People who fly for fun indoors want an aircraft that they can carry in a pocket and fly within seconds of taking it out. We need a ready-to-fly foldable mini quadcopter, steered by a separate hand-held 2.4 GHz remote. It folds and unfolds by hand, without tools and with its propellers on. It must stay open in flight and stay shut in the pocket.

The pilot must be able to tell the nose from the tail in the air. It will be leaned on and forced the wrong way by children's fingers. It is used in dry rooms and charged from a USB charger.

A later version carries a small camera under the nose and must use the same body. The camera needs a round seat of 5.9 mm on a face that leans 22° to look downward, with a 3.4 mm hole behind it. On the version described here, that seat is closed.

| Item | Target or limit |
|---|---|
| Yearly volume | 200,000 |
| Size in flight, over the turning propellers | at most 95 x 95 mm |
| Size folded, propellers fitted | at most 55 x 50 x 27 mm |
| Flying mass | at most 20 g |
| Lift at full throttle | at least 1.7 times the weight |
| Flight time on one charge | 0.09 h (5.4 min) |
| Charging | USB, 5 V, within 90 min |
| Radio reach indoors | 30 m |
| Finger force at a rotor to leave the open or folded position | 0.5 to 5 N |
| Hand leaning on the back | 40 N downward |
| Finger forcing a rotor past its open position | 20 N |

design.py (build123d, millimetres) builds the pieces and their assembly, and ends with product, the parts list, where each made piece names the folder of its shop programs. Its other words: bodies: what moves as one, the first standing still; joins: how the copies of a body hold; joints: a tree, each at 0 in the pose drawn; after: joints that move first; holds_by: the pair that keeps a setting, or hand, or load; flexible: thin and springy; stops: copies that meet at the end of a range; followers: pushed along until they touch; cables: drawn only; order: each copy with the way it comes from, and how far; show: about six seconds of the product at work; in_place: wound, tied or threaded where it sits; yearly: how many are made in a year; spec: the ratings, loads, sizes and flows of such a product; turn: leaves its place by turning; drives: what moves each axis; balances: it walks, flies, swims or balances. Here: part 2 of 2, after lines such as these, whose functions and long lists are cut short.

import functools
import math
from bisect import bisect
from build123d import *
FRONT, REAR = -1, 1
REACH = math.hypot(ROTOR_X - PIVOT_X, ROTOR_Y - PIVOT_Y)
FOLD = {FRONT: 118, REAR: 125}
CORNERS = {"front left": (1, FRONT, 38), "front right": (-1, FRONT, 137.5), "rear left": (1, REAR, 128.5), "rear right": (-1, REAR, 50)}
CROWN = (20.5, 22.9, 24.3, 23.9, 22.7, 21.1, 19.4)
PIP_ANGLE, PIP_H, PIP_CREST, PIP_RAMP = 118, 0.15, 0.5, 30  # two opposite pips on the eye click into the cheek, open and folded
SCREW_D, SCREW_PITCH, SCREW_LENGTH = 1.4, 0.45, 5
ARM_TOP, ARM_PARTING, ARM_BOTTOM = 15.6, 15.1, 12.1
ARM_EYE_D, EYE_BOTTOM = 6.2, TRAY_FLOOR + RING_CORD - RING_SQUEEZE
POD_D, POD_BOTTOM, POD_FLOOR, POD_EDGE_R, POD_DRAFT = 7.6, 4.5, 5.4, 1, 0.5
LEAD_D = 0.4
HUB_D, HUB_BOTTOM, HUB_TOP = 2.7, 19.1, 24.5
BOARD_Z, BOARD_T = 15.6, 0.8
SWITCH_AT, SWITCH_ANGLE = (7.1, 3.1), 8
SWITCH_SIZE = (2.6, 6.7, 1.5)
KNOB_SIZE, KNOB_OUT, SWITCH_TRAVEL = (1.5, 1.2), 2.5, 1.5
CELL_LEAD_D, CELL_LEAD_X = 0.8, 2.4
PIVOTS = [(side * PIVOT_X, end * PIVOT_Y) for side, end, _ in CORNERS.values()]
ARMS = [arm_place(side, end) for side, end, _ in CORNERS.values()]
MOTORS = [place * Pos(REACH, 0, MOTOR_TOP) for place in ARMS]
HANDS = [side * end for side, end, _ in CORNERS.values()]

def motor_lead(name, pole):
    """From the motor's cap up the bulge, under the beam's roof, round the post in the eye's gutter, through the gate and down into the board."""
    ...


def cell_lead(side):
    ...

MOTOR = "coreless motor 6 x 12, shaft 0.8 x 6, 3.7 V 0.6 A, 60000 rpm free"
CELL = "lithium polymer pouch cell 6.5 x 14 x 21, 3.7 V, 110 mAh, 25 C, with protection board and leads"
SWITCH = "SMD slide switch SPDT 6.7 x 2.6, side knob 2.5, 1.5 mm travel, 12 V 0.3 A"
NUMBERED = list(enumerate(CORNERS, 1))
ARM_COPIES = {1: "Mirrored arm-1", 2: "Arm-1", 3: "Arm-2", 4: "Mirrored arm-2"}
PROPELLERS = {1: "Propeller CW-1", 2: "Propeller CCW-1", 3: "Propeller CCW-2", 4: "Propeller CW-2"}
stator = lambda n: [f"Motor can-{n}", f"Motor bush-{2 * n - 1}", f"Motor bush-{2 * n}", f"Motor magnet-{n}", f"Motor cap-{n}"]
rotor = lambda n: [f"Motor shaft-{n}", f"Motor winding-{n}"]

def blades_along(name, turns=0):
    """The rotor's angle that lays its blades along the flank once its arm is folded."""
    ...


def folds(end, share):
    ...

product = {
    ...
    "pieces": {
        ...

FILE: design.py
        "Cell pad": {"folder": "cell_pad", "material": "foam", "finish": "black foam"},
        "Pivot screw": {"bought": "self-tapping pan head screw 1.4 x 5, cross recess PH00", "material": "steel", "finish": "nickel", "grams": 0.07,
                        "threads": [{"male": True, "d": SCREW_D, "pitch": -SCREW_PITCH, "from": [0, 0, 0], "to": [0, 0, -SCREW_LENGTH]}]},
        "Pivot ring": {"bought": "O-ring 3 x 1, NBR 50 Shore A, with silicone grease", "material": "rubber NBR", "finish": "black rubber", "grams": 0.012},
        "Motor can": {"bought": MOTOR, "material": "steel, nickel plated", "finish": "nickel", "grams": 0.5},
        "Motor bush": {"bought": MOTOR, "material": "sintered bronze", "finish": "brass", "grams": 0.01},
        "Motor magnet": {"bought": MOTOR, "material": "neodymium", "finish": "steel", "grams": 0.6},
        "Motor cap": {"bought": MOTOR, "material": "nylon", "finish": "white plastic", "grams": 0.06},
        "Motor winding": {"bought": MOTOR, "material": "copper", "finish": "copper", "grams": 0.15},
        "Motor shaft": {"bought": MOTOR, "material": "stainless steel", "finish": "steel", "grams": 0.07},
        "Switch body": {"bought": SWITCH, "material": "zinc steel", "finish": "black plastic", "grams": 0.08},
        "Switch knob": {"bought": SWITCH, "material": "nylon", "finish": "#d2ae62 plastic", "grams": 0.01},
        "Charging socket": {"bought": "Molex PicoBlade 53048-0210 socket, 2 pins, 1.25 mm, 1 A", "material": "nylon", "finish": "#efe9d8 plastic", "grams": 0.08},
        "Eye LED": {"bought": "LED 0805 blue 20 mA", "material": "epoxy", "finish": "#cfe0ff plastic", "grams": 0.005},
        "Aerial": {"bought": "wire aerial 2.4 GHz, 31 mm, insulated", "material": "copper wire in pvc", "finish": "white plastic", "grams": 0.02, "flexible": True},
        "Strain relief": {"bought": "neutral-cure silicone adhesive, one bead", "material": "silicone", "finish": "white rubber", "grams": 0.006},
        "Cell": {"bought": CELL, "material": "foil pouch, lithium polymer", "finish": "silver foil", "grams": 3.3},
        "Cell guard": {"bought": CELL, "material": "circuit board under polyimide tape", "finish": "yellow tape", "grams": 0.3},
    },
    "bodies": {
        "body": ["Lower shell-1"],
        **{f"{name} arm": [ARM_COPIES[n], *stator(n)] for n, name in NUMBERED},
        **{f"{name} rotor": [*rotor(n), PROPELLERS[n]] for n, name in NUMBERED},
        "knob": ["Switch knob-1"],
    },
    "joins": [
        ["Chin blank-1", "Lower shell-1", "glue"],
        ["Cell guard-1", "Cell-1", "glue"],  # sold as one: welded to the cell's tabs and wrapped in adhesive tape
        ["Cell tape-1", "Lower shell-1", "glue"],
        ["Cell-1", "Cell tape-1", "glue"],
        ["Cell pad-1", "Flight board-1", "glue"],
        ["Cell-1", "Cell pad-1", "glue"],
        *[[copy, "Flight board-1", "solder"] for copy in ("Switch body-1", "Charging socket-1", "Eye LED-1", "Eye LED-2", "Aerial-1")],
        *[[f"Strain relief-{n}", "Flight board-1", "glue"] for n, _ in NUMBERED],
        *[[f"Motor can-{n}", ARM_COPIES[n], "press"] for n, _ in NUMBERED],
        *[[PROPELLERS[n], f"Motor shaft-{n}", "press"] for n, _ in NUMBERED],
    ],
    "joints": [
        # The screws are driven home on the posts. Each O-ring presses its eye up against the cheek with 3 N, and with 8 N while the pips ride out of their dimples:
        # it takes 29 N mm (2.2 N at the pod) to leave either click, and 11 N mm to turn between them, against 0.9 N mm from a stalled motor.
        # With the heights 0.1 out, the click still holds 14 N mm. The blades are turned aside before folding
        *[{"name": f"{name} fold", "type": "turn-slide", "on": "body", "moves": f"{name} arm", "at": [*PIVOTS[n - 1], EYE_BOTTOM], "axis": [0, 0, -HANDS[n - 1]],
           "range": {"turn": [0, FOLD[CORNERS[name][1]]], "slide": sorted((0, HANDS[n - 1] * PIP_H))}, "after": {f"{name} rotor": blades_along(name)}, "holds_by": [ARM_COPIES[n], f"Pivot ring-{n}"]} for n, name in NUMBERED],
        *[{"name": f"{name} rotor", "type": "hinge", "on": f"{name} arm", "moves": f"{name} rotor", "at": list(MOTORS[n - 1].position), "axis": [0, 0, HANDS[n - 1]]} for n, name in NUMBERED],
        {"name": "power", "type": "slide", "on": "body", "moves": "knob", "at": [*SWITCH_AT, BOARD_Z - SWITCH_SIZE[2] / 2], "axis": list(Vector(0, -1, 0).rotate(Axis.Z, SWITCH_ANGLE)),
         "range": [0, SWITCH_TRAVEL], "holds_by": ["Switch knob-1", "Switch body-1"]},
    ],
    "stops": [
        *[{"joint": f"{name} fold.turn", "at": at, "between": [ARM_COPIES[n], "Lower shell-1"]} for n, name in NUMBERED for at in (0, FOLD[CORNERS[name][1]])],
        *[{"joint": "power", "at": at, "between": ["Switch knob-1", "Switch body-1"]} for at in (0, SWITCH_TRAVEL)],
    ],
    "followers": [{"joint": f"{name} fold.slide", "between": [ARM_COPIES[n], "Upper shell-1"], "toward": -HANDS[n - 1]} for n, name in NUMBERED],
    # Direct drive: 0.9 N mm stalled, 0.3 N mm at 40000 rpm under the propeller, which then lifts 9 g; it hovers at 28000 rpm
    "drives": [{"joint": f"{name} rotor", "by": [f"Motor can-{n}", f"Motor shaft-{n}"], "rated": 0.0003, "peak": 0.0009, "speed": 240000, "brake": False} for n, name in NUMBERED],
    # Rails: VBAT, 3.7 V from the cell (2.75 A steady), over its two leads to BT1.
    #   VBUS, 5 V from the USB lead at the socket J2: the charger U5 feeds VBAT with 0.115 A (1 C, 70 minutes), whichever way the switch stands.
    #   It loses 0.18 W (24 K at its junction) on top of the board, at the edge away from the cell. Its thermistor R11, over the cell, stops it outside 0 to 45 C,
    #   and its red lamp D7 shines from the right eye until the cell is full.
    #   VM, 3.7 V, 2.4 A at full throttle: VBAT through the P-channel switch Q5 (20 A), whose gate the slide switch SW1 pulls down; off, it cuts motors and logic.
    #   +3V0, 50 mA: from VM by the regulator U4, for the controller U1, the motion sensor U2 and the radio U3 with its aerial.
    # Motors, 0.6 A each, 1.8 A stalled, so they must be ramped up: plus on VM, minus on a low-side transistor (5.7 A) with a freewheel diode, by two soldered leads:
    #   front left Q1 and M1, front right Q2 and M2, rear left Q3 and M3, rear right Q4 and M4. They have no brake or encoder.
    # The eye LEDs D5 and D6 lie on VM and are switched by U1, which also reads the cell's voltage.
    "cables": [
        *[{"d": LEAD_D, "finish": f"{colour} plastic", "through": motor_lead(name, pole)}
          for n, name in NUMBERED for pole, colour in enumerate(("red", "blue") if HANDS[n - 1] < 0 else ("white", "black"))],
        *[{"d": CELL_LEAD_D, "finish": f"{colour} plastic", "through": cell_lead(side)} for side, colour in ((1, "red"), (-1, "black"))],
    ],
    "order": [
        {"put": ["Lower shell-1"]},
        {"put": ["Chin blank-1"], "from": [0, -1, 0], "travel": 10},
        {"put": ["Cell tape-1"], "from": [0, 0, 1], "travel": 15},
        # The cell is stuck on its pad and its leads are soldered on the bench, with the switch off; board and cell go in, and come out, as one
        {"group": "electronics", "steps": [
            {"put": ["Flight board-1"]},
            {"put": ["Eye LED-1", "Eye LED-2"], "from": [0, 0, 1], "travel": 5},
            {"put": ["Switch body-1", "Switch knob-1"], "from": [0, 0, -1], "travel": 5},
            {"put": ["Charging socket-1"], "from": [0, 0, -1], "travel": 6},
            {"put": ["Aerial-1"], "from": [0, 0, 1], "travel": 6},
            {"put": ["Cell pad-1"], "from": [0, 0, -1], "travel": 6},
            {"put": ["Cell-1", "Cell guard-1"], "from": [0, 0, -1], "travel": 8}]},
        {"put": ["@electronics"], "from": [0, 0, 1], "travel": 15},
        {"put": [f"Pivot ring-{n}" for n, _ in NUMBERED], "from": [0, 0, 1], "travel": 8},
        # Each motor's leads are first pushed straight through under the beam's roof and drawn along as the can goes in; the two sills keep them in the arm
        *[step for n, name in NUMBERED for step in (
            {"group": name, "steps": [{"put": [ARM_COPIES[n]]}, {"put": stator(n) + rotor(n), "from": [0, 0, 1], "travel": 14}]},
            {"put": [f"@{name}"], "from": [0, 0, 1], "travel": 20})],
        # From above and in plain view, the leads are laid in gutter and gate, soldered into the board's top and then beaded
        {"put": [f"Strain relief-{n}" for n, _ in NUMBERED], "in_place": "poured"},
        {"put": ["Upper shell-1"], "from": [0, 0, 1], "travel": 15},
        {"put": [f"Pivot screw-{n}" for n, _ in NUMBERED], "from": [0, 0, 1], "travel": 10},
        {"put": list(PROPELLERS.values()), "from": [0, 0, 1], "travel": 8},
    ],
    "show": [
        {"move": {"power": SWITCH_TRAVEL}, "seconds": 0.3},
        {"light": True, "seconds": 0.3},
        {"move": {f"{name} rotor": blades_along(name, 6) for name in CORNERS}, "seconds": 2.6},
        {"move": folds(REAR, 1), "seconds": 0.8},
        {"move": folds(FRONT, 1), "seconds": 0.8},
        {"move": folds(FRONT, 0), "seconds": 0.7},
        {"move": folds(REAR, 0), "seconds": 0.7},
    ],
    "spec": {"grams": 18, "size": [None, None, HUB_TOP], "volts": 3.7, "watts": 4.4, "run_hours": 0.09,  # mean power in flight; full throttle takes 9 W
             # A hand that leans on the back, and a finger that forces a pod against its open stop
             "loads": [{"on": "Upper shell-1", "newtons": 40, "way": [0, 0, -1], "at": [0, 0, CROWN[3]]},
                       *[{"on": ARM_COPIES[n], "newtons": 20, "way": list(Vector(0, HANDS[n - 1]).rotate(Axis.Z, ARMS[n - 1].orientation.Z)),
                          "at": list((ARMS[n - 1] * Pos(REACH, -HANDS[n - 1] * POD_D / 2, ARM_BOTTOM)).position)} for n, _ in NUMBERED]]},
}
